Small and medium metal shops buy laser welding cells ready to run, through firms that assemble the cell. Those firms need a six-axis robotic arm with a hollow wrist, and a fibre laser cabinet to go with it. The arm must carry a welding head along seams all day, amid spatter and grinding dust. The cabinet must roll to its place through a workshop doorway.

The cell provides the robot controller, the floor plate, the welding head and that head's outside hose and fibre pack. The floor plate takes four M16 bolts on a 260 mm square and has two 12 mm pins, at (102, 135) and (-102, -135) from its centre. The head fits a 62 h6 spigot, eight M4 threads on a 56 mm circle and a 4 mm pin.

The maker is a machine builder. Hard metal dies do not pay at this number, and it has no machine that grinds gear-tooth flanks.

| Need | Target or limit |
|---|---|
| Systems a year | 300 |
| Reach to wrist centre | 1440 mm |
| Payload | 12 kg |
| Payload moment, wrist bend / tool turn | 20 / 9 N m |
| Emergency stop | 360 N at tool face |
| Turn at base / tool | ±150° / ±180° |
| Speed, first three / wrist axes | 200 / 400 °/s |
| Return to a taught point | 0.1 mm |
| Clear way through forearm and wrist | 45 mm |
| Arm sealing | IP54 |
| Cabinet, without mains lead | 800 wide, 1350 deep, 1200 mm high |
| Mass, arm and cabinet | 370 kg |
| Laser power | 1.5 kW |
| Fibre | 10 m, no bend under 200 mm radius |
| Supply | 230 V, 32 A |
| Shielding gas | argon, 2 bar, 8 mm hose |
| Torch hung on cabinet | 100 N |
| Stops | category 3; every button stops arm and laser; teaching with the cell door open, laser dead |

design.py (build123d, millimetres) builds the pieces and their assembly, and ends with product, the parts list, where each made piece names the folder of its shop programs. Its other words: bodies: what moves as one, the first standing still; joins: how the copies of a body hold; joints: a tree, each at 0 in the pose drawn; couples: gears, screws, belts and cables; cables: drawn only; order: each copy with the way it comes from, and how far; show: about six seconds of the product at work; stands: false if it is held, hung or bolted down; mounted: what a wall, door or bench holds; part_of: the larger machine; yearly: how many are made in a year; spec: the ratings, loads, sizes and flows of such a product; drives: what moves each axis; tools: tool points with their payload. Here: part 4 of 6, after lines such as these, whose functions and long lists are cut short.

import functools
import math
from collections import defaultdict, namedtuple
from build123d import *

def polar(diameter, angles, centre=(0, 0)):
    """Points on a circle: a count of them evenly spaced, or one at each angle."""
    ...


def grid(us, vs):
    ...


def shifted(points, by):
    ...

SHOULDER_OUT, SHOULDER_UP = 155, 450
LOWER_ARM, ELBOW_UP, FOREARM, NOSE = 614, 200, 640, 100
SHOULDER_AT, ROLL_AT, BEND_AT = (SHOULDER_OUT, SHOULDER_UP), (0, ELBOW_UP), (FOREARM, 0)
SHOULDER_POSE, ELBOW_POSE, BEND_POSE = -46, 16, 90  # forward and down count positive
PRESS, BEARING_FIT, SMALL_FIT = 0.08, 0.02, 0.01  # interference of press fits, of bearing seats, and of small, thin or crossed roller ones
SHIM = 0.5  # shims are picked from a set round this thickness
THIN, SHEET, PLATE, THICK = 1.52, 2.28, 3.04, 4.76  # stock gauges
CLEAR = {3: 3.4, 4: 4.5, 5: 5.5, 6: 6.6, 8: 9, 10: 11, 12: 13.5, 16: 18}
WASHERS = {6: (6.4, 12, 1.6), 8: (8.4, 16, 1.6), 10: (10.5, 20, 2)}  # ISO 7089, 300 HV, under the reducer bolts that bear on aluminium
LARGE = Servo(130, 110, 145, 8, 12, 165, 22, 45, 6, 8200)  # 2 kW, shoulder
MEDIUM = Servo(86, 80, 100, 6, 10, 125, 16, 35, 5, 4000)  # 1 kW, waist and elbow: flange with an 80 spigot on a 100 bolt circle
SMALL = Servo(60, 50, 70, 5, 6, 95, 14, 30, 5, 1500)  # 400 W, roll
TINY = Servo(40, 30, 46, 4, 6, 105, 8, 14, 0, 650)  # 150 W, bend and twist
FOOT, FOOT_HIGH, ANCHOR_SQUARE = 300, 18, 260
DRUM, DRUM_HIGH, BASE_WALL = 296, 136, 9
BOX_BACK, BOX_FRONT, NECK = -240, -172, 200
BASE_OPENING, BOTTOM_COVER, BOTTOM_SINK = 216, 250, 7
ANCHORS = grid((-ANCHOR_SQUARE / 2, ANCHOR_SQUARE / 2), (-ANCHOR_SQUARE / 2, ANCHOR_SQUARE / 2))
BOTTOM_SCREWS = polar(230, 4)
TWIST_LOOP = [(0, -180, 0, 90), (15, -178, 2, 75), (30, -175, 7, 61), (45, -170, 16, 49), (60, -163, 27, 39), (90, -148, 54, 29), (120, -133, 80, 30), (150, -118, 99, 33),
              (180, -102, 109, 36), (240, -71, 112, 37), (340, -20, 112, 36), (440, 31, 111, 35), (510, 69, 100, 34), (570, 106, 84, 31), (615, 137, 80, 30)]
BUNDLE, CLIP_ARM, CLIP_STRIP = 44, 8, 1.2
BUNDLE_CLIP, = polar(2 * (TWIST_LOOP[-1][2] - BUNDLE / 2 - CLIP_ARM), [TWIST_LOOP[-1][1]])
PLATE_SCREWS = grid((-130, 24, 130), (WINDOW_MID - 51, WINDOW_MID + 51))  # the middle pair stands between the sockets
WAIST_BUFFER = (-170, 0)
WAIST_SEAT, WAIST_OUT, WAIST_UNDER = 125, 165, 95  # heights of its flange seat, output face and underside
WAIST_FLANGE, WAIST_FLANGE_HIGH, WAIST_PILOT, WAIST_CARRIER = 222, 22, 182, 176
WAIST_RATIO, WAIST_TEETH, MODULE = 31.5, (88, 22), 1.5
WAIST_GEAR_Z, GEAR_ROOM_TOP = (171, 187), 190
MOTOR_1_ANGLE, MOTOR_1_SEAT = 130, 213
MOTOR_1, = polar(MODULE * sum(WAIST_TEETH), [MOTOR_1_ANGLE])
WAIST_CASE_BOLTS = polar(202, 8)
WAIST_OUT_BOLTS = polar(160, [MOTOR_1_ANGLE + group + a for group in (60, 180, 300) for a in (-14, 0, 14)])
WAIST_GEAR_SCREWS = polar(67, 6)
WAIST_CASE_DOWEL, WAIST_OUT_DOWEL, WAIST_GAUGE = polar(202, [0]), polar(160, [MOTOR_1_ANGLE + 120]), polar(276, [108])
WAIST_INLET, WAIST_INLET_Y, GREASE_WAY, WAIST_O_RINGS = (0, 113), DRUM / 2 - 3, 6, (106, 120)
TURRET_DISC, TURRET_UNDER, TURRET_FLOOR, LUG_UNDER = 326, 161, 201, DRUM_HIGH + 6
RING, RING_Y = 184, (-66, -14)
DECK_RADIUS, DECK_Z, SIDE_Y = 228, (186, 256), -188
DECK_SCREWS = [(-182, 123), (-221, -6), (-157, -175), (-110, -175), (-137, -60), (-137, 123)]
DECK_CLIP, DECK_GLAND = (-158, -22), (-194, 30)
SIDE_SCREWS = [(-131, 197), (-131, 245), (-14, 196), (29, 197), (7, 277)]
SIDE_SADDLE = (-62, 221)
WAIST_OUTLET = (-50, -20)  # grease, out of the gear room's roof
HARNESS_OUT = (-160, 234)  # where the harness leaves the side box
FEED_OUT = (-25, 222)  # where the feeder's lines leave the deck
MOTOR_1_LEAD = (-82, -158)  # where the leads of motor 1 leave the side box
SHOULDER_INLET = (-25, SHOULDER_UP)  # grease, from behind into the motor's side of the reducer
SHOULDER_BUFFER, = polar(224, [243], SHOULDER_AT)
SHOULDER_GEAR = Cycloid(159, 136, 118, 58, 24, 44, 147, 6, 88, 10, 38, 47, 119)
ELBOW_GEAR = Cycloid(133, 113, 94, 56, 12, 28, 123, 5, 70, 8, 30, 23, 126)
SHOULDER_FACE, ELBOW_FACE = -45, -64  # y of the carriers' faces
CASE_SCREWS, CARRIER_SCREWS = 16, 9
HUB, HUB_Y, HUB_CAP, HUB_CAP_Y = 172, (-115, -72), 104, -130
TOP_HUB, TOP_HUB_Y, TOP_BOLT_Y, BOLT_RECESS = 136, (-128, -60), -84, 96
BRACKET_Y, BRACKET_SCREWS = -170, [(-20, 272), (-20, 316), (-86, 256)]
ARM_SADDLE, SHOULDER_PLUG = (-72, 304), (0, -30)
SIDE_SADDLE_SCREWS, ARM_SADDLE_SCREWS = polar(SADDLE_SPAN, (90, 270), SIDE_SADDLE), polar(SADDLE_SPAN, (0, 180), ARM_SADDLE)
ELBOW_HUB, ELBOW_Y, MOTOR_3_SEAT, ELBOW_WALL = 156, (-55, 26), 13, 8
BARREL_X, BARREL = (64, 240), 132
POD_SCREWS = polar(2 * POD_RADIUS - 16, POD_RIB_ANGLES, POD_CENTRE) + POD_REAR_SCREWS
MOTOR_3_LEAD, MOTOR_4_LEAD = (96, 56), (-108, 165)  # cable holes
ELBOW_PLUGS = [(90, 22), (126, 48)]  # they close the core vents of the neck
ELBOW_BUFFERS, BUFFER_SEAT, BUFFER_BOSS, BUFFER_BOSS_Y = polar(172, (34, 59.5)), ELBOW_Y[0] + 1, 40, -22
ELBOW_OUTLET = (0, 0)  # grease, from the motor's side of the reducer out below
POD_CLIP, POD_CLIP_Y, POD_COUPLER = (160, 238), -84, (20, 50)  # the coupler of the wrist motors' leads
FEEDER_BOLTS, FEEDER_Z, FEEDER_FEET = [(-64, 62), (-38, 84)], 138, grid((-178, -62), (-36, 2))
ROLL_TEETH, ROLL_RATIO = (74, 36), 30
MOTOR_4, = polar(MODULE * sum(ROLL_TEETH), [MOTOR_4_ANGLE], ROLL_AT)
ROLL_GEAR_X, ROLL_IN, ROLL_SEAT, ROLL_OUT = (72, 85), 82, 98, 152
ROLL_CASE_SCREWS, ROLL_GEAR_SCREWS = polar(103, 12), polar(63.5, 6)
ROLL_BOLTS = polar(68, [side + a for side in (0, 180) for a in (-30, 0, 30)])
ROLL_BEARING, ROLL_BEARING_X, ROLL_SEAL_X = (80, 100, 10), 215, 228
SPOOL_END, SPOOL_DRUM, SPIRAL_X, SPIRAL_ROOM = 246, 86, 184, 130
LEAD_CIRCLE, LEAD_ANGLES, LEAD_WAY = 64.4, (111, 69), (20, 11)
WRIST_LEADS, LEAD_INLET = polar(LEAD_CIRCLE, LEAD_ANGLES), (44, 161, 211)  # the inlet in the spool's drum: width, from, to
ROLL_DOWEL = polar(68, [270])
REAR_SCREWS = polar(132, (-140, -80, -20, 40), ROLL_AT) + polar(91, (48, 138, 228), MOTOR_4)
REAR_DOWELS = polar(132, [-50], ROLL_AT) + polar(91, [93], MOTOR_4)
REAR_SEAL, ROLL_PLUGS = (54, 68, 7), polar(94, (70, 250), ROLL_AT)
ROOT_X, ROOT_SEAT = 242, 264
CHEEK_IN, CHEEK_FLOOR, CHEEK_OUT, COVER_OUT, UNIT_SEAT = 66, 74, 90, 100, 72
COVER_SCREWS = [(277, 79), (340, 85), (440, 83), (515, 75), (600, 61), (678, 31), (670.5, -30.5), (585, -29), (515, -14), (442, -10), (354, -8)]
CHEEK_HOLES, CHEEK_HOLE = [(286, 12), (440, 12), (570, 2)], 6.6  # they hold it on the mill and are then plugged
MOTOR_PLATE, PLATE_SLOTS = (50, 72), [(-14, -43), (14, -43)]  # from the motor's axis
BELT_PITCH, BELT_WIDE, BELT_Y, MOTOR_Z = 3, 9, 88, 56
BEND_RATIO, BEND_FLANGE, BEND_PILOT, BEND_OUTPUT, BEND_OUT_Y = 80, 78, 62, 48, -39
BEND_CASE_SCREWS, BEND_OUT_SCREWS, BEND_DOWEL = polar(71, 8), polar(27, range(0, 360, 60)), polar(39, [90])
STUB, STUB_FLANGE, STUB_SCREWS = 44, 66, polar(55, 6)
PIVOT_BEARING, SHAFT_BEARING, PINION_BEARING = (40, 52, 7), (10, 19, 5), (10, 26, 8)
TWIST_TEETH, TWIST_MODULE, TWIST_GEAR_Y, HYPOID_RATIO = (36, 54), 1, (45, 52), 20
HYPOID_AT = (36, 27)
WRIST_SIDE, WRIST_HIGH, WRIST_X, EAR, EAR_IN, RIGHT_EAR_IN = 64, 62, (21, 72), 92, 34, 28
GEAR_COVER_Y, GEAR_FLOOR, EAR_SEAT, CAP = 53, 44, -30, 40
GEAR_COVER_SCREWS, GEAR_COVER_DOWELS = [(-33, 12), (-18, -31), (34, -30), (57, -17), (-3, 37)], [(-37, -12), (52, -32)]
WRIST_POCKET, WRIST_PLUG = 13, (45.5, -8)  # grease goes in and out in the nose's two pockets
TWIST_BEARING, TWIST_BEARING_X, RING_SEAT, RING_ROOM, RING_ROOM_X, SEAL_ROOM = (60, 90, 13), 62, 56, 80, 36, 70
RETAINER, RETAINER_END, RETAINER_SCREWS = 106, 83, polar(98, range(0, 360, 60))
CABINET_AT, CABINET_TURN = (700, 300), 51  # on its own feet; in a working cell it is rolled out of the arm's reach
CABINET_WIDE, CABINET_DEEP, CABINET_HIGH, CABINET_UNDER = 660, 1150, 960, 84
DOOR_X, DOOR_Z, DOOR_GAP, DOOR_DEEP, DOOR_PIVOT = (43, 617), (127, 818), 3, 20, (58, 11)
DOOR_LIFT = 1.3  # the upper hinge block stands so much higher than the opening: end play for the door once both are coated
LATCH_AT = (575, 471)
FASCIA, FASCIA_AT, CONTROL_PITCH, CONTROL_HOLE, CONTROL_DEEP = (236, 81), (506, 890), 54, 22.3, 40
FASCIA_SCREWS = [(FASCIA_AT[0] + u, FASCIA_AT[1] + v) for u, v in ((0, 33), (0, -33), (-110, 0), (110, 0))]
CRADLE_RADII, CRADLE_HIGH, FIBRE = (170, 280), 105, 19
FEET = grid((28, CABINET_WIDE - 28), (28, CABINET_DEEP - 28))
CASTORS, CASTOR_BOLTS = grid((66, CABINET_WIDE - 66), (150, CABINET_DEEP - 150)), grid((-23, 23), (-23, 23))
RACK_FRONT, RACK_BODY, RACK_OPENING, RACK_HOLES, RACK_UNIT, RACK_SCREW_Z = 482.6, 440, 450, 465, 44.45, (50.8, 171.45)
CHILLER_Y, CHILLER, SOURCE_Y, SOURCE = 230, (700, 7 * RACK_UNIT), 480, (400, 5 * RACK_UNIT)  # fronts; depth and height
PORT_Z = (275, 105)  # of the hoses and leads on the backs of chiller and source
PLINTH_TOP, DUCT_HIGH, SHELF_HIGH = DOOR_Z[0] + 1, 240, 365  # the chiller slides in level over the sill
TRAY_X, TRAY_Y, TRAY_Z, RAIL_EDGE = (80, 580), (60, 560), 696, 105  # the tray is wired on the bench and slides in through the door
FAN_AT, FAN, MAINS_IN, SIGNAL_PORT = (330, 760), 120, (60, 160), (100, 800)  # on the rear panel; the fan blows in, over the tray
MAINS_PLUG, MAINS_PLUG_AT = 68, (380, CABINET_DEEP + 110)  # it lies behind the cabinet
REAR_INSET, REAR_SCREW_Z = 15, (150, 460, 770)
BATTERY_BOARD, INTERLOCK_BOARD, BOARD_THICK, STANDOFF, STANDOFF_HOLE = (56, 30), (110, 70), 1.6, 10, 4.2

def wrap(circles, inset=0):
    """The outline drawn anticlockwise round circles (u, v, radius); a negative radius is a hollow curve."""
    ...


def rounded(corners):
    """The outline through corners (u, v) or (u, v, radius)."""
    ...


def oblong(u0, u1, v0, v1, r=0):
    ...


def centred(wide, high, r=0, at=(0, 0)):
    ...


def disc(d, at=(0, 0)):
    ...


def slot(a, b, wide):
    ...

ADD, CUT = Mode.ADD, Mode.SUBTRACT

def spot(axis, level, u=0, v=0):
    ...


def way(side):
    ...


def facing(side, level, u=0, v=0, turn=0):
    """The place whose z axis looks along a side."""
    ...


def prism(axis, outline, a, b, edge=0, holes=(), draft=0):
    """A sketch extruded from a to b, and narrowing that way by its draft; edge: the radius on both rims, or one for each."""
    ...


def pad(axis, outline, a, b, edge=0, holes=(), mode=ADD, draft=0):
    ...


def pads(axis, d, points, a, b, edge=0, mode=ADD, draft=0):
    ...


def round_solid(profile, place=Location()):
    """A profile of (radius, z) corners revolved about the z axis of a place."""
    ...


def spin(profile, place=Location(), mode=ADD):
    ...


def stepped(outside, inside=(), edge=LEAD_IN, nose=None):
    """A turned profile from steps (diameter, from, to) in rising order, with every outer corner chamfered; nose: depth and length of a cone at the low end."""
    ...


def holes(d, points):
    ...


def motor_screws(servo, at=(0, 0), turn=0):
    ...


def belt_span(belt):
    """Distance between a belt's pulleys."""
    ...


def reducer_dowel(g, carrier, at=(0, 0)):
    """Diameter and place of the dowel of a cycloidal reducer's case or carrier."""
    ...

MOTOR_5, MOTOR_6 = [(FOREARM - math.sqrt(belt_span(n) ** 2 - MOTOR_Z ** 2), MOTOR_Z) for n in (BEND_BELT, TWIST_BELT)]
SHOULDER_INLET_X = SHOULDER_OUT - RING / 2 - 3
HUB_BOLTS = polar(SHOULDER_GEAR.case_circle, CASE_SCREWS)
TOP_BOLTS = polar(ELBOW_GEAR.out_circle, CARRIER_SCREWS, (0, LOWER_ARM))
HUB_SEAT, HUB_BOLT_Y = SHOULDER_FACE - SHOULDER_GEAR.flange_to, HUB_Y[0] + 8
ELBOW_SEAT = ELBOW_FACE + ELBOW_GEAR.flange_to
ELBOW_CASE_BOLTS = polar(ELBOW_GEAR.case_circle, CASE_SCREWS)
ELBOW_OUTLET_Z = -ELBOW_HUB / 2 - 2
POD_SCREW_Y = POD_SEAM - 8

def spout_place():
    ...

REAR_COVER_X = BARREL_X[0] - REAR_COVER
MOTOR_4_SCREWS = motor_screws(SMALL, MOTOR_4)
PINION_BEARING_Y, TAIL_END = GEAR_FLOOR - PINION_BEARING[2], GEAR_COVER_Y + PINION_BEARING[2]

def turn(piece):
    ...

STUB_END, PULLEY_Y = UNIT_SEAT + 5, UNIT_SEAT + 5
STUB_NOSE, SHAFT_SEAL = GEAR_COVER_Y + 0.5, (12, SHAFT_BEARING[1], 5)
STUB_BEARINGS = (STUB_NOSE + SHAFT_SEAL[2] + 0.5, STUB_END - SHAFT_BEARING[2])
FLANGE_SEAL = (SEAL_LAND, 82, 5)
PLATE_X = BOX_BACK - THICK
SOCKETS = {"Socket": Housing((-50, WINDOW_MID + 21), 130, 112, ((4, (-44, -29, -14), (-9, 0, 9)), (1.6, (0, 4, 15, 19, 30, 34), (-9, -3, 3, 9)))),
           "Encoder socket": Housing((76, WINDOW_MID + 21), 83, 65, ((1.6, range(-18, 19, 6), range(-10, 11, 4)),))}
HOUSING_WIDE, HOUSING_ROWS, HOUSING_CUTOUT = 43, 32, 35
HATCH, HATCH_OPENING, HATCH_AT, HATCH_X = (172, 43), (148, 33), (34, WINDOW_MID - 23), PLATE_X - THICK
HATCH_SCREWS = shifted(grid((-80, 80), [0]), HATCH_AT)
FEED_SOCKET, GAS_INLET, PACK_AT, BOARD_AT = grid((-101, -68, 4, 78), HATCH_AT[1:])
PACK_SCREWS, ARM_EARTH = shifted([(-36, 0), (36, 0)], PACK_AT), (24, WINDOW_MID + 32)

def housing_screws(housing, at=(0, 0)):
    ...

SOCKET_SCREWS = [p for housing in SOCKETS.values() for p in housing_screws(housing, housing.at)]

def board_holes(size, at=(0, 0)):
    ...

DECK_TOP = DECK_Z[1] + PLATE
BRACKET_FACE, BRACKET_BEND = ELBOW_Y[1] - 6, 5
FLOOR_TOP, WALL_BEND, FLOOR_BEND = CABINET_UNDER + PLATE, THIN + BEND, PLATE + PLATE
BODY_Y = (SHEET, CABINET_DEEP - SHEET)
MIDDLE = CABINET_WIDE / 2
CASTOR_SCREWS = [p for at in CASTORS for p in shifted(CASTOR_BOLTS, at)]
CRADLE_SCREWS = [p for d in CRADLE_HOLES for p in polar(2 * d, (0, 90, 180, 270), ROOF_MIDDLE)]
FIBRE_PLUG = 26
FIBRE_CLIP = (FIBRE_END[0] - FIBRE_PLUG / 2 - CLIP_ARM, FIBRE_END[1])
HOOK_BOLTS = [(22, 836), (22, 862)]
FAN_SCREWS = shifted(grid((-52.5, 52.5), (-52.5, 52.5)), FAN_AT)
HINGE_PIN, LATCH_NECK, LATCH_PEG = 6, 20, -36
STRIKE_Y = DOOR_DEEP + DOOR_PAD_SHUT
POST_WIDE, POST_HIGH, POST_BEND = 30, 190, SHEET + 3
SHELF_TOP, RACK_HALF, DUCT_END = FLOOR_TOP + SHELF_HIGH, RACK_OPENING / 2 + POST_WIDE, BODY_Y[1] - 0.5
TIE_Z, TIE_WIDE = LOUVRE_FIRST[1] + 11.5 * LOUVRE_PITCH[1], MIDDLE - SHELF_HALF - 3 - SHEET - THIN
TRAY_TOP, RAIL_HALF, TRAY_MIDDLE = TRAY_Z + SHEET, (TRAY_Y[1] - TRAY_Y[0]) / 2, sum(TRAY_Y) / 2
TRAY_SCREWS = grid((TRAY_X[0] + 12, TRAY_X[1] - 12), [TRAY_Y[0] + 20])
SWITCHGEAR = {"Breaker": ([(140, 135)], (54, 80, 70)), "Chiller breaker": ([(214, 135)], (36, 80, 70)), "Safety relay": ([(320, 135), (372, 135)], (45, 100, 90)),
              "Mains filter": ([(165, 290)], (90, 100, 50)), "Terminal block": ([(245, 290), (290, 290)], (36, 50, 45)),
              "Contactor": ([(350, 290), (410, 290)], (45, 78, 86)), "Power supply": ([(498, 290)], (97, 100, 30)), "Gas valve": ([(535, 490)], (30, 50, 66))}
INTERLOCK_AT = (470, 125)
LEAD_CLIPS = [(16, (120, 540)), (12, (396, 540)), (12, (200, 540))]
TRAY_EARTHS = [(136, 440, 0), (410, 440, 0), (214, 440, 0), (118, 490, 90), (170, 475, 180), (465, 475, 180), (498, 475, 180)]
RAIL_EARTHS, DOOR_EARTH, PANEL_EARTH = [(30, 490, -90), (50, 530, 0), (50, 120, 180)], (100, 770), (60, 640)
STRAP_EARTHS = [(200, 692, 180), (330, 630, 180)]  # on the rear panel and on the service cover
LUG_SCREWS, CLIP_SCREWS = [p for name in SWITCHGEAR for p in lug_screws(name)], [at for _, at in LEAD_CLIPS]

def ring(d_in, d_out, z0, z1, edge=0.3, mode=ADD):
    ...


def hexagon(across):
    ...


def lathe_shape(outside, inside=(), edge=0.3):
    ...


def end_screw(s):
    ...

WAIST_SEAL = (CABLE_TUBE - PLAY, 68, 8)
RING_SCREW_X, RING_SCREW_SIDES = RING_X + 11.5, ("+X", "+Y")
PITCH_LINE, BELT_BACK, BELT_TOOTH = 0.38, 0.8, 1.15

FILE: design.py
def make_belt(size):
    """From the motor's pulley at the origin to the driven one on +x; its teeth are drawn on the two free runs."""
    r1, r2 = [n * BELT_PITCH / math.tau for n in size[1:]]
    loop = lambda out: wrap([(0, 0, r1), (belt_span(size), 0, r2)], -out)
    inside = []
    for a, middle, b in loop(-PITCH_LINE):
        if middle is not None:
            inside.append((a, middle, b))
            continue
        step = (b - a) / abs(b - a)
        marks = [a + step * s for s in range(3 * BELT_PITCH, int(abs(b - a)) - 3 * BELT_PITCH, BELT_PITCH)]
        corners = [a, *[m + step * c for m in marks for c in (-0.9, complex(-0.4, BELT_TOOTH), complex(0.4, BELT_TOOTH), 0.9)], b]
        inside += [(p, None, q) for p, q in zip(corners, corners[1:])]
    with BuildPart() as belt:
        pad("Z", loop(BELT_BACK), BELT_Y - BELT_WIDE / 2, BELT_Y + BELT_WIDE / 2, holes=[inside])
    return belt.part


# ---- Wire feeder, in the elbow's coordinates: four rolls, two pressure arms, gear motor

WIRE_Z, FEEDER_ROLLS = 214, (-148, -96)
FEEDER_INLETS = [(-204, -24, WIRE_Z + 14), (-188, 8, WIRE_Z + 4)]


def feeder_axles():
    """With the gears that drive them."""
    return [round_solid(stepped([(10, -13, 0), (30, 0, 8)], edge=0), facing("+Y", 0, x, WIRE_Z - 22)) for x in FEEDER_ROLLS]


def make_feeder_body():
    with BuildPart() as feeder:
        pad("Z", oblong(-194, -44, -46, 22, 4), FEEDER_Z, FEEDER_Z + 12, holes=holes(6, FEEDER_FEET))
        pad("Y", rounded([(-170, FEEDER_Z + 6), (-70, FEEDER_Z + 6), (-52, 176, 6), (-52, 250, 8), (-188, 250, 8), (-188, 176, 6)]), -12, 26, 2)
        pad("Y", disc(76, (-122, 198)), 20, 128, (0, 6))
        pad("Y", centred(40, 30, 4, (-122, 244)), 60, 110, 2)
        pad("Y", centred(30, 34, 4, (-34, WIRE_Z - 14)), -20, 20, 2)
        pad("Y", oblong(-56, -40, 186, 214), -10, 16)
        pad("Z", disc(15, (-178, -26)), 256, 298, 2)
        pad("Y", oblong(-186, -170, 244, 260, 2), -30, 0)
        add(feeder_axles(), mode=CUT)
    return feeder.part


def make_feeder_rolls():
    with BuildPart() as rolls:
        pad("Y", oblong(-184, -56, 164, 242, 5), -16, -12)
        add(feeder_axles())
        for x in FEEDER_ROLLS:
            for z, d in ((WIRE_Z - 22, 38), (WIRE_Z + 14, 30)):
                spin(stepped([(d + 2, 14, 24), (d - 8, 24, 27), (d, 27, 38), (14, 38, 45)], edge=1), facing("-Y", 0, x, z))
        pad("X", centred(16, 12, 2, (-40, WIRE_Z + 34)), -166, -62, 2)
        pads("Y", 10, [(-160, WIRE_Z + 30), (-68, WIRE_Z + 30)], -36, -14)
        pad("X", centred(10, 9, 2, (-42, 168)), -182, -58, 1)
        pads("Y", 8, [(-176, 169), (-64, 169)], -40, -14)
        spin(stepped([(11, -204, -192), (17, -192, -168)], edge=1), facing("+X", 0, -24, WIRE_Z + 14))
        pad("X", disc(8, (-20, WIRE_Z - 4)), -184, -58)
    return rolls.part


# ---- Fittings: the panel's outer face is z = 0

def make_socket(h):
    with BuildPart() as socket:
        pad("Z", centred(h.pitch + 10, HOUSING_WIDE, 4), 0, 4, holes=holes(CLEAR[4], housing_screws(h)))
        pad("Z", centred(h.pitch - 10, HOUSING_WIDE - 2, 5), 4, 26, (0, 1))
        pad("Z", centred(h.cutout - 2, HOUSING_CUTOUT - 2, 2), -18, 1)
        pad("Z", centred(h.pitch - 18, HOUSING_CUTOUT - 2, 3), 14, 27, mode=CUT)
        for d, columns, rows in h.contacts:
            pads("Z", d, grid(columns, rows), 13, 22)
        pad("Z", oblong(6 - h.pitch / 2, h.pitch / 2 - 6, HOUSING_CUTOUT / 2 + 1, HOUSING_WIDE / 2 + 7, 1), 15, 21,
            holes=[oblong(12 - h.pitch / 2, h.pitch / 2 - 12, HOUSING_WIDE / 2 - 1, HOUSING_WIDE / 2 + 3)])  # locking lever
    return socket.part


@functools.cache
def make_bulkhead(d, bore, shut=False):
    """A gland, round socket or hose union."""
    with BuildPart() as fitting:
        spin(stepped([(d, -12, 0), (d + 2, 0, d * 0.9)], edge=1))
        pad("Z", hexagon(d + 5), 0, 5)
        ring(0, bore, -13, d * 0.9 + (-2 if shut else 1), 0, CUT)
    return fitting.part


def make_battery_pack():
    with BuildPart() as pack:
        pad("Z", centred(84, 16, 3), 0, 2, holes=holes(CLEAR[4], [(-36, 0), (36, 0)]))
        pad("Z", centred(58, 22, 4), 0, 34, (0, 3))
    return pack.part


@functools.cache
def make_p_clip(d):
    """Its screw stands on the origin; the cable runs along y."""
    with BuildPart() as clip:
        centre = (d / 2 + CLIP_ARM, d / 2 + CLIP_STRIP)
        pad("Y", disc(d + 2 * CLIP_STRIP - 0.2, centre), -6, 6, holes=[disc(d, centre)])
        pad("Z", oblong(-6, centre[0], -5, 5, 2), 0, CLIP_STRIP - 0.1, holes=[disc(CLEAR[5])])
    return clip.part


@functools.cache
def make_control_body():
    """A 22 mm control, with its contacts in the tail."""
    return lathe_shape([(19, -CONTROL_DEEP, -14), (22, -14, 0), (29, 0, 11)], [(8, -CONTROL_DEEP, 5), (20.1, 5, 11)], 0.6)


@functools.cache
def make_control_head(d, high):
    with BuildPart() as head:
        spin([(0, 5), (10, 5), (10, high - 12), (d / 2, high - 12), (d / 2, high, 3),
              (0, high)] if d > 30 else [(0, 5), (10, 5), (10, 11.2), (d / 2, 11.2), (d / 2, high, 1), (0, high)])
    return head.part


CASTOR_WHEEL, CASTOR_TRAIL = 64, 18


@functools.cache
def make_castor_fork():
    with BuildPart() as fork:
        pad("Z", centred(60, 60, 5), CABINET_UNDER - 2.5, CABINET_UNDER, holes=holes(CLEAR[6], CASTOR_BOLTS))
        ring(0, 44, CABINET_UNDER - 14, CABINET_UNDER - 2, 1)
        for x in (-17, 14.5):
            pad("X", wrap([(CASTOR_TRAIL, CASTOR_WHEEL / 2, 10), (12, CABINET_UNDER - 15, 3), (-10, CABINET_UNDER - 15, 3)]), x, x + 2.5)
        pad("X", disc(8, (CASTOR_TRAIL, CASTOR_WHEEL / 2)), -17.8, 17.8)
    return fork.part


@functools.cache
def make_castor_wheel():
    with BuildPart() as wheel:
        spin([(4, -14.4), (12, -14.4), (12, -9), (22, -9), (22, -13), (CASTOR_WHEEL / 2, -13, 6), (CASTOR_WHEEL / 2, 13, 6), (22, 13),
              (22, 9), (12, 9), (12, 14.4), (4, 14.4)], facing("+X", 0, CASTOR_TRAIL, CASTOR_WHEEL / 2))
    return wheel.part


@functools.cache
def make_foot_pad():
    with BuildPart() as foot:
        spin([(0, 0), (29, 0), (29, 9, 3), (13, 16), (11, 22), (0, 22)])
    return foot.part


@functools.cache
def make_foot_spindle():
    with BuildPart() as spindle:
        ring(0, 12, 22, CABINET_UNDER + 26, 0.8)
        pad("Z", hexagon(14), 22, 28)
    return spindle.part


@functools.cache
def make_hinge_block():
    """Welded behind the frame; its boss points down from z = 0 to the door's edge."""
    with BuildPart() as block:
        pad("Z", oblong(-12, 18, SHEET - DOOR_PIVOT[1], DOOR_PIVOT[1] - SHEET, 1), 0, 14)
        ring(0, 11, 0.1 - DOOR_GAP, 1)
        ring(0, HINGE_PIN, -DOOR_GAP, 15, 0, CUT)
    return block.part


TONGUE_Z = (-STRIKE_Y - SHEET - 3, -STRIKE_Y - SHEET)


def make_latch_body():
    """On the door's face, z outward."""
    with BuildPart() as latch:
        pad("Z", centred(28, 100, 10), 0, 5, (0, 2))
        pad("Z", centred(18, 28, 6, (0, -29)), 5, 8, (0, 1))
        ring(0, LATCH_NECK, -16, 0)
        pads("Z", 5, [(0, LATCH_PEG)], -3, 0)
        ring(0, 12.1, -17, 6, 0, CUT)
    return latch.part


def make_latch_handle():
    with BuildPart() as handle:
        pad("Z", centred(18, 56, 6, (0, 16)), 5.1, 9, (0, 1.5))
        ring(0, 12, TONGUE_Z[1], 6)
        pad("Z", centred(7.9, 7.9), TONGUE_Z[0] + 0.3, TONGUE_Z[1])
        ring(0, 6, TONGUE_Z[0], -12, 0, CUT)
    return handle.part


def make_latch_tongue():
    with BuildPart() as tongue:
        pad("Z", wrap([(0, 0, 10), (38, 0, 8)]), *TONGUE_Z, (0, 2.4))  # the rounded rim rides up the strike and draws the door in
        pad("Z", centred(8, 8), *TONGUE_Z, mode=CUT)
    return tongue.part


def rack_unit(size):
    """Its front panel's back is y = 0, its underside z = 0."""
    deep, high = size
    pad("Y", oblong(-RACK_FRONT / 2, RACK_FRONT / 2, 0.4, high - 0.4, 2), -3, 0, holes=holes(CLEAR[6], grid((-RACK_HOLES / 2, RACK_HOLES / 2), RACK_SCREW_Z)))
    pad("Y", oblong(-RACK_BODY / 2, RACK_BODY / 2, 0, high - 1, 3), 0, deep)
    for x in (-200, 200):  # handles
        pad("X", oblong(-36, 0, 50, 170, 10), x - 4, x + 4, holes=[oblong(-28, -3, 58, 162, 5)])


def make_chiller():
    with BuildPart() as chiller:
        rack_unit(CHILLER)
        pad("Y", centred(120, 56, 4, (-130, 250)), -6, 0)  # temperature controller
        pad("Y", disc(52, (20, 240)), -28, 0, (4, 0))  # filler cap
        pad("Y", slot((110, 160), (110, 220), 22), -6, 0)  # level gauge
        pad("Y", centred(360, 110, 6, (0, 80)), -4, -1, mode=CUT)  # air filter
        pads("Y", 200, grid((-105, 105), [DUCT_HIGH / 2]), CHILLER[0] - 4, CHILLER[0] + 1, mode=CUT)  # guards of the condenser fans
        pads("Y", 20, grid((-150, -110, 0, 50, 110, 150), PORT_Z[:1]), CHILLER[0], CHILLER[0] + 25)
    return chiller.part


def make_laser_source():
    with BuildPart() as source:
        rack_unit(SOURCE)
        pads("Y", 22, grid((-120, -70, -20, 90), (150,)), -12, 0, (2, 0))
        pads("Y", 20, grid((-150, -110, 0, 40, 80, 150), PORT_Z[1:]), SOURCE[0], SOURCE[0] + 20)
    return source.part


@functools.cache
def make_switchgear(name):
    wide, long, high = SWITCHGEAR[name][1]
    with BuildPart() as unit:
        pad("Z", centred(min(wide, 30), long + 26, 3), 0, 2, holes=holes(CLEAR[4], [(0, s * (long / 2 + 7)) for s in (-1, 1)]))
        pad("Z", centred(wide, long, 2), 0, high * 0.7)
        pad("Z", centred(wide - 2, long * 0.55, 2), 0, high, (0, 2))
        pads("Z", 6, grid((-wide / 3.2, 0, wide / 3.2), (7 - long / 2, long / 2 - 7)), high * 0.7 - 4, high, mode=CUT)  # terminals
    return unit.part


@functools.cache
def make_earth_lug():
    with BuildPart() as lug:
        pad("Z", wrap([(0, 0, 5), (0, 14, 3)]), 0, 1, holes=[disc(5.3)])
        pad("Y", disc(6, (0, 3.2)), 9, 21)
    return lug.part


def make_fan():
    with BuildPart() as fan:
        pad("Z", centred(FAN, FAN, 5), 0, 25, holes=[disc(FAN - 5), *holes(4, shifted(FAN_SCREWS, (-FAN_AT[0], -FAN_AT[1])))])
        ring(0, 44, 1, 24, 1)
        add([prism("Z", centred(FAN - 2, 5), 1, 3).rotate(Axis.Z, a) for a in (45, 135)])
        add([prism("X", slot((-13, 7), (13, 21), 1.5), 18, 53).rotate(Axis.Z, 360 * k / 7) for k in range(7)])
    return fan.part

def make_mains_plug():
    """IEC 60309, 32 A, two poles and earth; the cable comes in at z = 0."""
    with BuildPart() as plug:
        spin(stepped([(36, 0, 24), (MAINS_PLUG - 8, 24, 96), (MAINS_PLUG, 96, 112), (57, 112, 158)], edge=2))
        ring(0, 50, 116, 159, 0, CUT)
        pads("Z", 6, polar(25, (30, 150)), 115, 152, (0, 1))
        pads("Z", 8, polar(25, [270]), 115, 156, (0, 1))
    return plug.part


def make_fibre_connector():
    return lathe_shape([(FIBRE, -60, 10), (FIBRE_PLUG, 10, 34), (15, 34, 70)], (), 1)


# ======== Placing the copies, in the order in which they go together

places, bodies, joins = defaultdict(list), defaultdict(list), []
HERE = Location()
EARTH_WASHER = (7, 14, 1.2)  # it lies on bare steel, round the stud's flange
EARTH_STACK = (("Earth washer", 0), ("Earth lug", EARTH_WASHER[2]), ("Earth nut", EARTH_WASHER[2] + 1))


class Link(namedtuple("Link", "body frame")):
    """A body of the product, and the frame in which its pieces are placed."""

    def at(self, place=HERE, body=None):
        return Link(body or self.body, self.frame * place)

    def point(self, *p):
        return [round(c, 3) for c in (self.frame * Location(p)).position]

    def along(self, side, long=1):
        move = way(side) * long if isinstance(side, str) else Vector(side)
        return [round(c, 6) for c in (self.frame * Location(move)).position - self.frame.position]

    def copies(self, kind, *spots, join=None):
        names = []
        for place in spots or [HERE]:
            places[kind].append(self.frame * place)
            names.append(f"{kind}-{len(places[kind])}")
        bodies[self.body] += names
        joins.extend([name, *join] for name in names if join)
        return names

    def step(self, names, side=None, travel=0):
        """side: the way they come from, or several moves from their place outward."""
        if isinstance(side, list):
            return {"put": names, "path": [self.along(move) for move in side]}
        return {"put": names, "from": self.along(side), "travel": travel} if side else {"put": names}

    def put(self, kind, side=None, travel=0, *spots, join=None):
        return self.step(self.copies(kind, *spots, join=join), side, travel)

    def onto(self, kind, side, level, points, travel=40, join=None):
        """Copies that stand on a face and come from the way it looks."""
        return self.put(kind, side, travel, *[facing(side, level, *p) for p in points], join=join)

    def screws(self, d, long, side, level, points=((0, 0),), clear=20):
        return self.onto(f"Screw M{d}x{long}", side, level, points, long + clear)

    def washed(self, d, long, side, level, points, clear):
        """Screws with a hardened washer each."""
        return [self.onto(f"Washer M{d}", side, level, points, long + clear), self.screws(d, long, side, level + int(side[0] + "1") * WASHERS[d][2], points, clear)]

    def dowels(self, d, points, long, side, level, deep, into, travel=60):
        """Pins pressed so deep into a face."""
        return self.onto(f"Dowel {d}x{long}", side, level - int(side[0] + "1") * deep, points, travel, (into, "press"))

    def diamond(self, d, points, long, side, level, deep, into, travel=60, about=(0, 0)):
        """A pin that only clocks a piece about a pilot or a round dowel."""
        at, = points
        across = way(side).cross(spot(side, 0, *at) - spot(side, 0, *about))
        place = Plane(spot(side, level, *at) - way(side) * deep, x_dir=across, z_dir=way(side)).location
        return self.put(f"Diamond pin {d}x{long}", side, travel, place, join=(into, "press"))

    def dowel_pair(self, d, points, *seat):
        """A diamond pin at the first point, and a round dowel at the second."""
        return [self.diamond(d, points[:1], *seat, about=points[1]), self.dowels(d, points[1:], *seat)]

    def group(self, name, side, travel, *steps):
        return [{"group": name, "steps": flattened(steps)}, self.step(["@" + name], side, travel)]

    def bearing(self, kind, shaft, housing, place, side, travel=40):
        """shaft and housing: the body of each ring, and the copy that it is pressed on, or None where it slides."""
        rings = [name for part, (body, seat) in (("inner", shaft), ("outer", housing))
                 for name in self.at(body=body).copies(f"{kind} {part} ring", place, join=seat and (seat, "press"))]
        return self.step(rings, side, travel)

    def servo(self, kind, rotor, turn):
        """The motor on this frame; rotor: the link of its shaft."""
        return {"put": [name for part in ("stator", "brake", "encoder") for name in self.copies(f"{kind} {part}", Rot(0, 0, turn))] + rotor.copies(f"{kind} rotor")}

    def clinch(self, d, sheet, side, level, points):
        return self.onto(f"Clinch nut M{d}", side, level, points, 20, (sheet, "press"))

    def earth_point(self, sheet, place):
        """A welded stud with its washer, ring terminal and nut; the terminal points along y."""
        stud = self.at(place)
        return [stud.put("Earth stud", "+Z", 20, join=(sheet, "weld")), *[stud.put(kind, "+Z", 20, up(z)) for kind, z in EARTH_STACK]]

    def bulkhead(self, kind, d, side, level, at, panel):
        back = {"+": "-", "-": "+"}[side[0]] + side[1]
        return [self.onto(kind, side, level, [at]), self.onto(f"Lock nut M{d}", back, level - panel * int(side[0] + "1"), [at], 25)]


def flattened(steps):
    return [s for step in steps for s in (flattened(step) if isinstance(step, (list, tuple)) else [step])]


def aimed(side, level, at, toward, teeth=None):
    """A place whose x axis looks toward a point; given its teeth, a gear on it shows a gap that way."""
    return Plane(spot(side, level, *at), x_dir=spot(side, 0, toward[0] - at[0], toward[1] - at[1]), z_dir=way(side)).location * Rot(0, 0, 180 / teeth if teeth else 0)


def up(z):
    return Pos(0, 0, z)


ORIGIN = (0, 0)
base = Link("base", HERE)
turret = base.at(body="turret")
arm = turret.at(Pos(SHOULDER_OUT, 0, SHOULDER_UP) * Rot(0, SHOULDER_POSE, 0), "lower arm")
elbow = arm.at(up(LOWER_ARM) * Rot(0, ELBOW_POSE, 0), "elbow housing")
forearm = elbow.at(up(ELBOW_UP), "forearm")
wrist = forearm.at(Pos(FOREARM, 0, 0) * Rot(0, BEND_POSE, 0), "wrist")
flange = wrist.at(facing("+X", 0), "flange")
cabinet = base.at(Location((*CABINET_AT, 0), (0, 0, CABINET_TURN)))
door = cabinet.at(body="door")
latch = door.at(facing("-Y", 0, *LATCH_AT))

motor_1, motor_2 = turret.at(aimed("-Z", MOTOR_1_SEAT, MOTOR_1, ORIGIN)), turret.at(facing("-Y", RING_Y[1], *SHOULDER_AT))
motor_3, motor_4 = elbow.at(facing("-Y", MOTOR_3_SEAT)), elbow.at(facing("+X", REAR_COVER_X, *MOTOR_4))
motor_5, motor_6 = forearm.at(facing("-Y", -CHEEK_FLOOR, *MOTOR_5)), forearm.at(facing("+Y", CHEEK_FLOOR, *MOTOR_6, 180))
SOCKETS_TURN = (0, 90, -90, 180, 90, 90)  # of motors 1 to 6
END_WASHER, SPACER = (5.3, 20, 1.5), (10.1, 12.8, STUB_BEARINGS[1] - STUB_BEARINGS[0] - SHAFT_BEARING[2])
ARM_EARTH_PLACE = facing("+X", BOX_BACK, *ARM_EARTH, 180)
POD_CLIP_PLACE = facing("-Y", POD_CLIP_Y, *POD_CLIP, 90)
POD_COUPLER_AT = (POD_CLIP[0], POD_CLIP_Y - POD_COUPLER[0] / 2 - CLIP_STRIP, POD_CLIP[1] + POD_COUPLER[0] / 2 + CLIP_ARM)


def pinion_motor(motor, kind, servo, turn, rotor, pinion):
    return [motor.servo(kind, rotor, turn), rotor.put(pinion, "+Z", 50), rotor.onto("End washer", "+Z", servo.reach + 0.5, [ORIGIN]),
            rotor.screws(5, 12, "+Z", servo.reach + 0.5 + END_WASHER[2])]


def input_gear_motor(motor, kind, servo, turn, name, stem, screw):
    rotor = motor.at(body=name + " rotor")
    return [motor.servo(kind, rotor, turn), rotor.put(name.capitalize() + " input gear", "+Z", 60), rotor.screws(end_screw(servo), screw, "+Z", servo.reach + stem)]


def base_and_waist():
    """The base stands on an open assembly stand, and is anchored last: the turret's screws go in from below."""
    sleeve = base.at(aimed("+Z", 0, ORIGIN, MOTOR_1), "waist input")
    rotor = turret.at(aimed("-Z", MOTOR_1_SEAT, MOTOR_1, ORIGIN, WAIST_TEETH[1]), "waist rotor")
    return [
        base.put("Base"), base.diamond(8, WAIST_CASE_DOWEL, 20, "+Z", WAIST_SEAT, 12, "Base-1"), base.onto("Plug", "+Y", WAIST_INLET_Y, [WAIST_INLET]),
        base.group("waist reducer", "+Z", 120,
                   base.step(base.copies("Waist reducer case") + turret.copies("Waist reducer carrier") + sleeve.copies("Waist reducer input")),
                   [base.put("Waist O-ring", "-Z", 40, up(z)) for z in WAIST_O_RINGS[::-1]],
                   turret.put("Cable tube seal", "-Z", 30, facing("-Z", WAIST_UNDER + WAIST_SEAL[2]), join=("Waist reducer carrier-1", "press")),
                   sleeve.put("Centre gear", "+Z", 30), sleeve.screws(5, 16, "+Z", WAIST_GEAR_Z[1] - 5, WAIST_GEAR_SCREWS)),
        base.screws(10, 40, "+Z", WAIST_SEAT + WAIST_FLANGE_HIGH, WAIST_CASE_BOLTS, 30),
        base.onto("Waist buffer", "+Z", DRUM_HIGH - 1, [WAIST_BUFFER]),
        turret.group("turret", "+Z", 140, turret.put("Turret"), turret.put("Cable tube", "+Z", 480, join=("Turret-1", "press")),
                     turret.diamond(8, WAIST_OUT_DOWEL, 20, "-Z", WAIST_OUT, 12, "Turret-1"), turret.put("Harness clamp", "+Z", 400, join=("Cable tube-1", "press")),
                     turret.onto("Plug", "-X", SHOULDER_INLET_X, [SHOULDER_INLET]),
                     turret.onto("Harness bush", "+X", 38, [HARNESS_OUT], 220, ("Turret-1", "press")),
                     turret.onto("Feeder line bush", "-X", 2 - DECK_RADIUS, [FEED_OUT], 40, ("Turret-1", "press")),
                     turret.onto("Motor lead bush", "+Z", DECK_Z[1] - 3, [MOTOR_1_LEAD], 40, ("Turret-1", "press"))),
        turret.screws(10, 90, "-Z", WAIST_UNDER, WAIST_OUT_BOLTS, 100),
        turret.put("Tube guard", "-Z", 120, join=("Cable tube-1", "press")),
        turret.onto("Plug", "+Z", TURRET_FLOOR - 1, [WAIST_OUTLET], 360),
        turret.group("waist motor", "+Z", 420, pinion_motor(motor_1, "Servo 1000 W", MEDIUM, SOCKETS_TURN[0], rotor, "Waist pinion")),
        motor_1.screws(MEDIUM.screw, 20, "-Z", -MEDIUM.flange, motor_screws(MEDIUM), 340),
    ]


def shoulder():
    reducer = facing("-Y", SHOULDER_FACE)
    case, carrier = arm.at(reducer), turret.at(Pos(SHOULDER_OUT, 0, SHOULDER_UP) * reducer)
    return [
        turret.diamond(*reducer_dowel(SHOULDER_GEAR, True, SHOULDER_AT), 20, "-Y", SHOULDER_FACE, 10, "Turret-1", about=SHOULDER_AT),
        turret.group("shoulder reducer", "-Y", 200, turret.step(case.copies("Shoulder reducer case") + carrier.copies("Shoulder reducer carrier")),
                     arm.diamond(*reducer_dowel(SHOULDER_GEAR, False), 16, "-Y", HUB_SEAT, 8, "Shoulder reducer case-1")),
        case.put("Shoulder O-ring", "+Z", 160, up(SHOULDER_GEAR.flange_to + 6)),
        turret.washed(SHOULDER_GEAR.out_screw, 35, "+Y", SHOULDER_FACE + 15, polar(SHOULDER_GEAR.out_circle, CARRIER_SCREWS, SHOULDER_AT), 200),
        turret.onto("Shoulder buffer", "-Y", RING_Y[0], [SHOULDER_BUFFER], 160),
        arm.put("Lower arm", "-Y", 200),
        arm.washed(SHOULDER_GEAR.case_screw, 35, "-Y", HUB_BOLT_Y, HUB_BOLTS, 100),
        arm.onto("Plug", "-Y", HUB_CAP_Y + 1, [SHOULDER_PLUG], 100),
        turret.group("shoulder motor", "+Y", 280, input_gear_motor(motor_2, "Servo 2000 W", LARGE, SOCKETS_TURN[1], "shoulder", SHOULDER_GEAR.stem, 60)),
        motor_2.screws(LARGE.screw, 25, "-Z", -LARGE.flange, motor_screws(LARGE), 180),
    ]


def elbow_and_roll():
    reducer = facing("+Y", ELBOW_FACE)
    case, carrier = elbow.at(reducer), arm.at(up(LOWER_ARM) * reducer)
    barrel = elbow.at(facing("+X", 0, *ROLL_AT))
    spool, generator = barrel.at(body="forearm"), elbow.at(aimed("+X", 0, ROLL_AT, MOTOR_4), "roll input")
    rotor = elbow.at(aimed("+X", REAR_COVER_X, MOTOR_4, ROLL_AT, ROLL_TEETH[1]), "roll rotor")
    return [
        arm.diamond(*reducer_dowel(ELBOW_GEAR, True, (0, LOWER_ARM)), 16, "+Y", ELBOW_FACE, 8, "Lower arm-1", about=(0, LOWER_ARM)),
        elbow.group("elbow", "+Y", 420,
                    elbow.put("Elbow housing"), elbow.diamond(*reducer_dowel(ELBOW_GEAR, False), 16, "-Y", ELBOW_SEAT, 8, "Elbow housing-1", 140),
                    elbow.dowel_pair(5, REAR_DOWELS, 16, "-X", BARREL_X[0], 8, "Elbow housing-1", 180), elbow.onto("Plug", "-Z", ELBOW_OUTLET_Z, [ELBOW_OUTLET]),
                    elbow.group("elbow reducer", "-Y", 160, case.step(case.copies("Elbow reducer case") + carrier.copies("Elbow reducer carrier")),
                                case.put("Elbow O-ring", "+Z", 40, up(ELBOW_GEAR.flange_to + 6))),
                    elbow.screws(ELBOW_GEAR.case_screw, 25, "-Y", ELBOW_FACE + ELBOW_GEAR.flange_from, ELBOW_CASE_BOLTS, 100),
                    elbow.onto("Plug", "-Y", ELBOW_Y[0] - 4, ELBOW_PLUGS, 100), elbow.onto("Plug", "+Y", ELBOW_Y[1], ELBOW_PLUGS, 60),
                    elbow.onto("Elbow buffer", "-Y", BUFFER_SEAT, ELBOW_BUFFERS, 130),
                    [elbow.onto("Motor lead bush", side, level, [at], 160, ("Elbow housing-1", "press"))
                     for side, level, at in (("+Y", ELBOW_Y[1], MOTOR_3_LEAD), ("-X", BARREL_X[0], MOTOR_4_LEAD))],
                    barrel.step(barrel.copies("Roll reducer case") + spool.copies("Roll reducer output") + generator.copies("Roll reducer input"), "-Z", 260),
                    barrel.screws(4, 16, "-Z", ROLL_SEAT - 8, ROLL_CASE_SCREWS, 180),
                    generator.put("Roll gear", "-Z", 200), generator.screws(3, 16, "-Z", ROLL_GEAR_X[0], ROLL_GEAR_SCREWS, 160),
                    spool.group("spool", "+Z", 220, spool.put("Roll spool"), spool.put("Guide tube", "-Z", 50, join=("Roll spool-1", "press")),
                                spool.put("Wrist lead sleeve", "+Z", 50, *[facing("+Z", SPOOL_END, *at, angle) for at, angle in zip(WRIST_LEADS, LEAD_ANGLES)],
                                          join=("Roll spool-1", "press")),
                                [spool.diamond(5, ROLL_DOWEL, 16, side, level, 8, "Roll spool-1", 140) for side, level in (("-Z", ROLL_OUT), ("+Z", SPOOL_END))]),
                    barrel.bearing("Roll bearing", ("forearm", "Roll spool-1"), ("elbow housing", "Elbow housing-1"), up(ROLL_BEARING_X), "+Z", 50),
                    barrel.put("Roll seal", "+Z", 40, up(ROLL_SEAL_X), join=("Elbow housing-1", "press")),
                    elbow.group("roll motor", "-X", 200, elbow.put("Rear cover"), elbow.onto("Plug", "-X", REAR_COVER_X, ROLL_PLUGS),
                                barrel.put("Rear seal", "-Z", 30, facing("-Z", REAR_COVER_X + REAR_SEAL[2]), join=("Rear cover-1", "press")),
                                {**motor_4.servo("Servo 400 W", rotor, SOCKETS_TURN[3]), "from": elbow.along("-X"), "travel": 60},
                                elbow.screws(SMALL.screw, 16, "-X", REAR_COVER_X - SMALL.flange, MOTOR_4_SCREWS, 110),
                                rotor.put("Roll pinion", "+Z", 50), rotor.onto("End washer", "+Z", SMALL.reach + 0.5, [ORIGIN]),
                                rotor.screws(5, 12, "+Z", SMALL.reach + 0.5 + END_WASHER[2])),
                    elbow.screws(5, 16, "-X", REAR_COVER_X + 5.5, REAR_SCREWS, 140)),
        arm.washed(ELBOW_GEAR.out_screw, 35, "-Y", TOP_BOLT_Y, TOP_BOLTS, 120),
        arm.onto("Plug", "-Y", TOP_BOLT_Y, [(0, LOWER_ARM)], 140),
        elbow.group("elbow motor", "+Y", 240, input_gear_motor(motor_3, "Servo 1000 W", MEDIUM, SOCKETS_TURN[2], "elbow", ELBOW_GEAR.stem, 35)),
        motor_3.screws(MEDIUM.screw, 20, "-Z", -MEDIUM.flange, motor_screws(MEDIUM), 160),
        forearm.put("Forearm", "+X", 60),
        [forearm.onto("Blanking plug", side, s * (CHEEK_FLOOR + 1.5), CHEEK_HOLES, 120, ("Forearm-1", "press")) for side, s in (("-Y", -1), ("+Y", 1))],
        forearm.screws(5, 120, "+X", ROOT_SEAT, ROLL_BOLTS, 460),
    ]


def wrist_motor(name, motor, turn, side, at, pulley):
    rotor = motor.at(body=name + " rotor")
    return [
        motor.group(name + " motor", "+Z", 260, motor.servo("Servo 150 W", rotor, turn), motor.put("Motor plate", "+Z", 30),
                    motor.screws(4, 8, "+Z", PLATE, motor_screws(TINY)),
                    rotor.put(pulley, "+Z", 30, up(-CHEEK_FLOOR)), rotor.screws(3, 8, "+Z", BELT_Y + 2 - CHEEK_FLOOR)),
        motor.screws(4, 12, "+Z", PLATE, PLATE_SLOTS, 120),
        {"put": forearm.copies(name.capitalize() + " belt", aimed(side, 0, at, BEND_AT)), "in_place": "wound"},  # an endless belt, looped over both pulleys and tightened in the plate's slots
    ]


def wrist_and_flange():
    right, left = forearm.at(facing("-Y", 0, *BEND_AT)), forearm.at(facing("+Y", 0, *BEND_AT))
    generator, ear = right.at(body="bend input"), wrist.at(facing("+Y", 0))
    shaft, pinion = wrist.at(aimed("+Y", 0, ORIGIN, HYPOID_AT), "twist shaft"), wrist.at(aimed("+Y", 0, HYPOID_AT, ORIGIN, TWIST_TEETH[1]), "hypoid pinion")
    nose, on_pinion = flange.at(body="wrist"), ("hypoid pinion", "Hypoid pinion-1")
    return [
        forearm.group("wrist", "+X", 200,
                      wrist.put("Wrist body"), wrist.diamond(4, BEND_DOWEL, 12, "-Y", BEND_OUT_Y, 6, "Wrist body-1"),
                      wrist.dowel_pair(4, GEAR_COVER_DOWELS, 12, "+Y", GEAR_COVER_Y, 6, "Wrist body-1"),
                      [wrist.onto("Plug", side, z * (WRIST_HIGH - WRIST_POCKET), [WRIST_PLUG]) for side, z in (("+Z", 1), ("-Z", -1))],
                      nose.put("Wrist seal", "+Z", 70, facing("-Z", WRIST_X[0] + 7), join=("Wrist body-1", "press")),
                      pinion.group("hypoid pinion", "+Z", 80, wrist.at(facing("+Y", 0, *HYPOID_AT), pinion.body).put("Hypoid pinion"),
                                   pinion.bearing("Head bearing", on_pinion, ("wrist", "Wrist body-1"), up(PINION_BEARING_Y), "+Z"),
                                   pinion.put("Twist wheel", "+Z", 30, join=("Hypoid pinion-1", "press")),
                                   pinion.bearing("Tail bearing", on_pinion, ("wrist", None), facing("-Z", TAIL_END), "+Z")),
                      wrist.onto("Preload shim", "+Y", TAIL_END, [HYPOID_AT]),
                      wrist.put("Gear cover", "+Y", 30), wrist.screws(4, 12, "+Y", WRIST_SIDE - 6.5, GEAR_COVER_SCREWS),
                      ear.bearing("Pivot bearing", ("forearm", None), ("wrist", "Gear cover-1"), up(WRIST_SIDE - PIVOT_BEARING[2]), "+Z"),
                      flange.group("flange", "+Z", 100, flange.put("Tool flange"),
                                   nose.group("retainer", "-Z", 90, nose.put("Bearing retainer"),
                                              nose.put("Flange seal", "-Z", 30, up(RETAINER_END - 2 - FLANGE_SEAL[2]), join=("Bearing retainer-1", "press"))),
                                   flange.bearing("Twist bearing", ("flange", "Tool flange-1"), ("wrist", "Wrist body-1"), up(TWIST_BEARING_X), "-Z", 80),
                                   flange.put("Mesh shim", "-Z", 60, up(TWIST_BEARING_X - SHIM)), flange.put("Hypoid ring", "-Z", 60, join=("Tool flange-1", "press")),
                                   [flange.onto("Set screw", side, (RING_SEAT + PRESS) / 2 + 5, [(0, RING_SCREW_X)]) for side in RING_SCREW_SIDES]),
                      nose.screws(3, 12, "+Z", RETAINER_END - 3.5, RETAINER_SCREWS, 30)),
        right.step(right.copies("Bend reducer case") + wrist.copies("Bend reducer output", facing("-Y", 0)) + generator.copies("Bend reducer input"), "+Z", 180),
        right.screws(4, 10, "+Z", UNIT_SEAT + 4, BEND_CASE_SCREWS, 140),
        wrist.screws(5, 20, "+Y", EAR_SEAT, BEND_OUT_SCREWS, 220),
        ear.put("Sealing cap", [(0, 0, -20), (-140, 0, 0)], 0, up(EAR_IN + 3), join=("Wrist body-1", "press")),
        left.group("stub axle", "+Z", 160, left.put("Stub axle"), left.put("Wave spring", "-Z", 30, up(WRIST_SIDE)),
                   left.bearing("Shaft bearing", ("twist shaft", "Twist shaft-1"), ("forearm", None), up(STUB_BEARINGS[0]), "-Z"),
                   left.put("Shaft seal", "-Z", 30, up(STUB_NOSE), join=("Stub axle-1", "press")),
                   shaft.put("Twist shaft", "-Z", 50), shaft.put("Bearing spacer", "+Z", 40, up(STUB_BEARINGS[1] - SPACER[2])),
                   left.bearing("Shaft bearing", ("twist shaft", "Twist shaft-1"), ("forearm", None), up(STUB_BEARINGS[1]), "+Z"),
                   shaft.put("Driven pulley", "+Z", 30), shaft.screws(3, 8, "+Z", BELT_Y + 2)),
        left.screws(4, 10, "+Z", STUB_END, STUB_SCREWS, 110),
        generator.put("Bend driven pulley", "+Z", 140), generator.screws(3, 8, "+Z", BELT_Y + 2, clear=130),
        wrist_motor("bend", motor_5, SOCKETS_TURN[4], "-Y", MOTOR_5, "Bend motor pulley"), wrist_motor("twist", motor_6, SOCKETS_TURN[5], "+Y", MOTOR_6, "Motor pulley"),
    ]


def covers_and_dress():
    plate = base.at(facing("+X", 0))
    return [
        forearm.put("Right cover", "-Y", 130), forearm.screws(4, 12, "-Y", 4.5 - COVER_OUT, COVER_SCREWS, 110),
        forearm.put("Left cover", "+Y", 110), forearm.screws(4, 12, "+Y", COVER_OUT - 4.5, COVER_SCREWS, 90),
        elbow.group("coupler", [(0, -15, 0), (-16, 0, -20), (0, -70, 0)], 0, elbow.put("Pod coupler", None, 0, facing("+X", *POD_COUPLER_AT)),
                    elbow.put("Coupler clip", "-X", 60, POD_CLIP_PLACE, join=("Pod coupler-1", "clamp"))),
        elbow.screws(5, 8, "-Y", POD_CLIP_Y - CLIP_STRIP + 0.1, [POD_CLIP], 80),
        elbow.group("pod cover", "-Y", 80, elbow.put("Pod cover"), elbow.at(spout_place()).onto("Harness bush", "-Z", -6, [ORIGIN], 40, ("Pod cover-1", "press"))),
        elbow.screws(4, 16, "-Y", POD_SCREW_Y, POD_SCREWS, 60),
        elbow.group("wire feeder", "+Y", 260, elbow.put("Feeder bracket"), elbow.step(elbow.copies("Feeder body") + elbow.copies("Feeder rolls"), "+Z", 40),
                    elbow.screws(6, 16, "-Z", FEEDER_Z - THICK, FEEDER_FEET, 100)),
        elbow.screws(8, 20, "+Y", BRACKET_FACE + THICK, FEEDER_BOLTS, 160),
        arm.group("conduit plate", "-Y", 50, arm.put("Conduit plate"), arm.clinch(5, "Conduit plate-1", "+Y", BRACKET_Y, ARM_SADDLE_SCREWS)),
        arm.screws(6, 16, "-Y", BRACKET_Y - PLATE, BRACKET_SCREWS, 40),
        arm.put("Saddle", "-Y", 50, facing("-Y", BRACKET_Y - PLATE, *ARM_SADDLE, 90)), arm.screws(5, 8, "-Y", BRACKET_Y - PLATE - THIN, ARM_SADDLE_SCREWS, 50),
        turret.put("Side plate", "-Y", 50), turret.screws(5, 12, "-Y", SIDE_Y - PLATE, SIDE_SCREWS, 40),
        turret.put("Saddle", "-Y", 50, facing("-Y", SIDE_Y - PLATE, *SIDE_SADDLE)), turret.screws(5, 12, "-Y", SIDE_Y - PLATE - THIN, SIDE_SADDLE_SCREWS, 50),
        turret.group("deck cover", "+Z", 60, turret.put("Deck cover"), turret.clinch(5, "Deck cover-1", "-Z", DECK_Z[1], [DECK_CLIP]),
                     turret.bulkhead("Gland M20", 20, "+Z", DECK_TOP, DECK_GLAND, PLATE),
                     turret.put("Conduit clip", "+Z", 30, facing("+Z", DECK_TOP, *DECK_CLIP)), turret.screws(5, 8, "+Z", DECK_TOP + CLIP_STRIP - 0.1, [DECK_CLIP])),
        turret.screws(5, 12, "+Z", DECK_TOP, DECK_SCREWS),
        base.group("connector plate", "-X", 80, base.put("Connector plate"), base.earth_point("Connector plate-1", ARM_EARTH_PLACE),
                   base.put("Socket", "-X", 40, facing("-X", PLATE_X, *SOCKETS["Socket"].at, 180)),
                   base.put("Encoder socket", "-X", 40, facing("-X", PLATE_X, *SOCKETS["Encoder socket"].at, 180)), base.screws(4, 8, "-X", PLATE_X - 4, SOCKET_SCREWS, 30),
                   base.bulkhead("Feeder socket", 20, "-X", PLATE_X, FEED_SOCKET, THICK), base.bulkhead("Gas union", 14, "-X", PLATE_X, GAS_INLET, THICK)),
        base.screws(5, 12, "-X", PLATE_X, PLATE_SCREWS, 40),
        base.group("battery hatch", "-X", 70, base.put("Battery hatch"),
                   base.put("Standoff", "-X", 30, *[facing("+X", HATCH_X, *p) for p in board_holes(BATTERY_BOARD, BOARD_AT)], join=("Battery hatch-1", "press")),
                   plate.onto("Battery board", "+Z", HATCH_X + STANDOFF, [BOARD_AT]),
                   plate.screws(3, 6, "+Z", HATCH_X + STANDOFF + BOARD_THICK, board_holes(BATTERY_BOARD, BOARD_AT)),
                   plate.onto("Battery pack", "+Z", PLATE_X, [PACK_AT]), plate.screws(4, 6, "+Z", PLATE_X + 2, PACK_SCREWS, 40)),
        base.screws(4, 10, "-X", HATCH_X, HATCH_SCREWS, 30),
        base.group("bottom cover", "-Z", 80, base.put("Bottom cover"), base.clinch(5, "Bottom cover-1", "-Z", BOTTOM_SINK - THIN, [BUNDLE_CLIP]),
                   base.put("Bundle clip", "+Z", 30, facing("+Z", BOTTOM_SINK, *BUNDLE_CLIP, TWIST_LOOP[-1][1])), base.screws(5, 6, "+Z", BOTTOM_SINK + CLIP_STRIP - 0.1, [BUNDLE_CLIP], 50)),
        base.screws(5, 10, "-Z", BOTTOM_SINK - THIN, BOTTOM_SCREWS),
        [base.put(kind, [(0, 0, 66), (0, y * 3, 0)], 0, Pos(x, y, FOOT_HIGH + z)) for x, y in ANCHORS for kind, z in (("Anchor washer", 1), ("Anchor bolt", 4))],
    ]


RACK_X = (MIDDLE - RACK_HOLES / 2, MIDDLE + RACK_HOLES / 2)
RACKS = (("Chiller", CHILLER_Y, PLINTH_TOP, "Chiller plinth-1"), ("Laser source", SOURCE_Y, SHELF_TOP, "Source shelf-1"))
CONTROL_KINDS = ("Stop button", "Alarm lamp", "Start button", "Start button")
TRAY_EARTH_PLACES, RAIL_EARTH_PLACES = [facing("+Z", TRAY_TOP, *at) for at in TRAY_EARTHS], [facing("+Z", TRAY_Z, *at) for at in RAIL_EARTHS]
DOOR_EARTH_PLACE, PANEL_EARTH_PLACE = facing("+Y", THIN, *DOOR_EARTH), facing("-Y", BODY_Y[1], *PANEL_EARTH)
STRAP_PLACES = [facing("-Y", y, *at) for y, at in zip((BODY_Y[1], CABINET_DEEP), STRAP_EARTHS)]

HINGE_BLOCKS = [facing("+Z", DOOR_Z[1] + DOOR_LIFT, *DOOR_PIVOT), facing("-Z", DOOR_Z[0], *DOOR_PIVOT)]


def cabinet_shell():
    def weld(kind, side, travel, to, *spots):
        return cabinet.put(kind, side, travel, *spots, join=(to, "weld"))

    def rack_posts(y, z, on):
        steps = [weld("Rack post", "+Z", 30, on, Pos(MIDDLE + s * (RACK_HALF - POST_WIDE / 2), y, z)) for s in (-1, 1)]
        return steps + [cabinet.clinch(5, post["put"][0], "+Y", y + SHEET, grid([x], [z + dz for dz in RACK_SCREW_Z])) for post, x in zip(steps, RACK_X)]

    joins.extend([a, b, "weld"] for a, b in (("Hood-1", "Right wall-1"), ("Front frame-1", "Right wall-1"), ("Front frame-1", "Hood-1"),
                                             ("Shelf tie-1", "Source shelf-1"), ("Shelf tie-2", "Source shelf-1")))
    return [
        cabinet.put("Floor pan"), cabinet.onto("Foot nut", "+Z", FLOOR_TOP, FEET, 50, ("Floor pan-1", "weld")),
        cabinet.onto("Castor nut", "+Z", FLOOR_TOP, CASTOR_SCREWS, 50, ("Floor pan-1", "press")),
        weld("Chiller plinth", "+Z", 60, "Floor pan-1"), weld("Exhaust duct", "+Z", 60, "Chiller plinth-1"),
        weld("Source shelf", "+Z", 120, "Floor pan-1"), [rack_posts(y, z, on) for _, y, z, on in RACKS],
        [[weld(f"{name} wall", side, 60, "Floor pan-1"), weld("Shelf tie", "+Z", 420, f"{name} wall-1", facing("+Z", TIE_Z, inside, CABINET_DEEP / 2, turn)),
          cabinet.clinch(5, f"{name} wall-1", "-Y", BODY_Y[1] - THIN, grid([x], REAR_SCREW_Z)),
          weld("Tray rail", "+Z", 140, f"{name} wall-1", facing("+Z", TRAY_Z, inside, TRAY_MIDDLE, turn))]
         for name, side, x, inside, turn in (("Left", "-X", REAR_INSET, THIN, 0), ("Right", "+X", CABINET_WIDE - REAR_INSET, CABINET_WIDE - THIN, 180))],
        [cabinet.earth_point("Tray rail-1", place) for place in RAIL_EARTH_PLACES],
        weld("Door strike", "+Z", 420, "Right wall-1"),
        cabinet.group("hood", "+Z", 60, weld("Hood", None, 0, "Left wall-1"), cabinet.clinch(5, "Hood-1", "-Z", CABINET_HIGH - THIN, CRADLE_SCREWS + [FIBRE_CLIP]),
                      cabinet.clinch(5, "Hood-1", "-X", CABINET_WIDE - THIN, HOOK_BOLTS)),
        cabinet.group("front frame", "-Y", 60, weld("Front frame", None, 0, "Left wall-1"), cabinet.clinch(3, "Front frame-1", "+Y", SHEET, FASCIA_SCREWS),
                      weld("Hinge block", "+Y", 30, "Front frame-1", *HINGE_BLOCKS)),
    ]


def wired_tray():
    return [
        cabinet.put("Electrics tray"), cabinet.clinch(4, "Electrics tray-1", "-Z", TRAY_Z, LUG_SCREWS),
        cabinet.clinch(5, "Electrics tray-1", "-Z", TRAY_Z, CLIP_SCREWS), cabinet.clinch(5, "Electrics tray-1", "+Z", TRAY_TOP, TRAY_SCREWS),
        cabinet.put("Standoff", "-Z", 30, *[facing("+Z", TRAY_Z, *p) for p in board_holes(INTERLOCK_BOARD, INTERLOCK_AT)], join=("Electrics tray-1", "press")),
        [cabinet.earth_point("Electrics tray-1", place) for place in TRAY_EARTH_PLACES],
        [cabinet.onto(name, "+Z", TRAY_TOP, spots, 100) for name, (spots, _) in SWITCHGEAR.items()], cabinet.screws(4, 8, "+Z", TRAY_TOP + 2, LUG_SCREWS, 100),
        [cabinet.onto(f"Lead clip {d}", "+Z", TRAY_TOP, [at]) for d, at in LEAD_CLIPS], cabinet.screws(5, 8, "+Z", TRAY_TOP + CLIP_STRIP - 0.1, CLIP_SCREWS),
        cabinet.onto("Interlock board", "+Z", TRAY_Z + STANDOFF, [INTERLOCK_AT]),
        cabinet.screws(3, 6, "+Z", TRAY_Z + STANDOFF + BOARD_THICK, board_holes(INTERLOCK_BOARD, INTERLOCK_AT)),
    ]
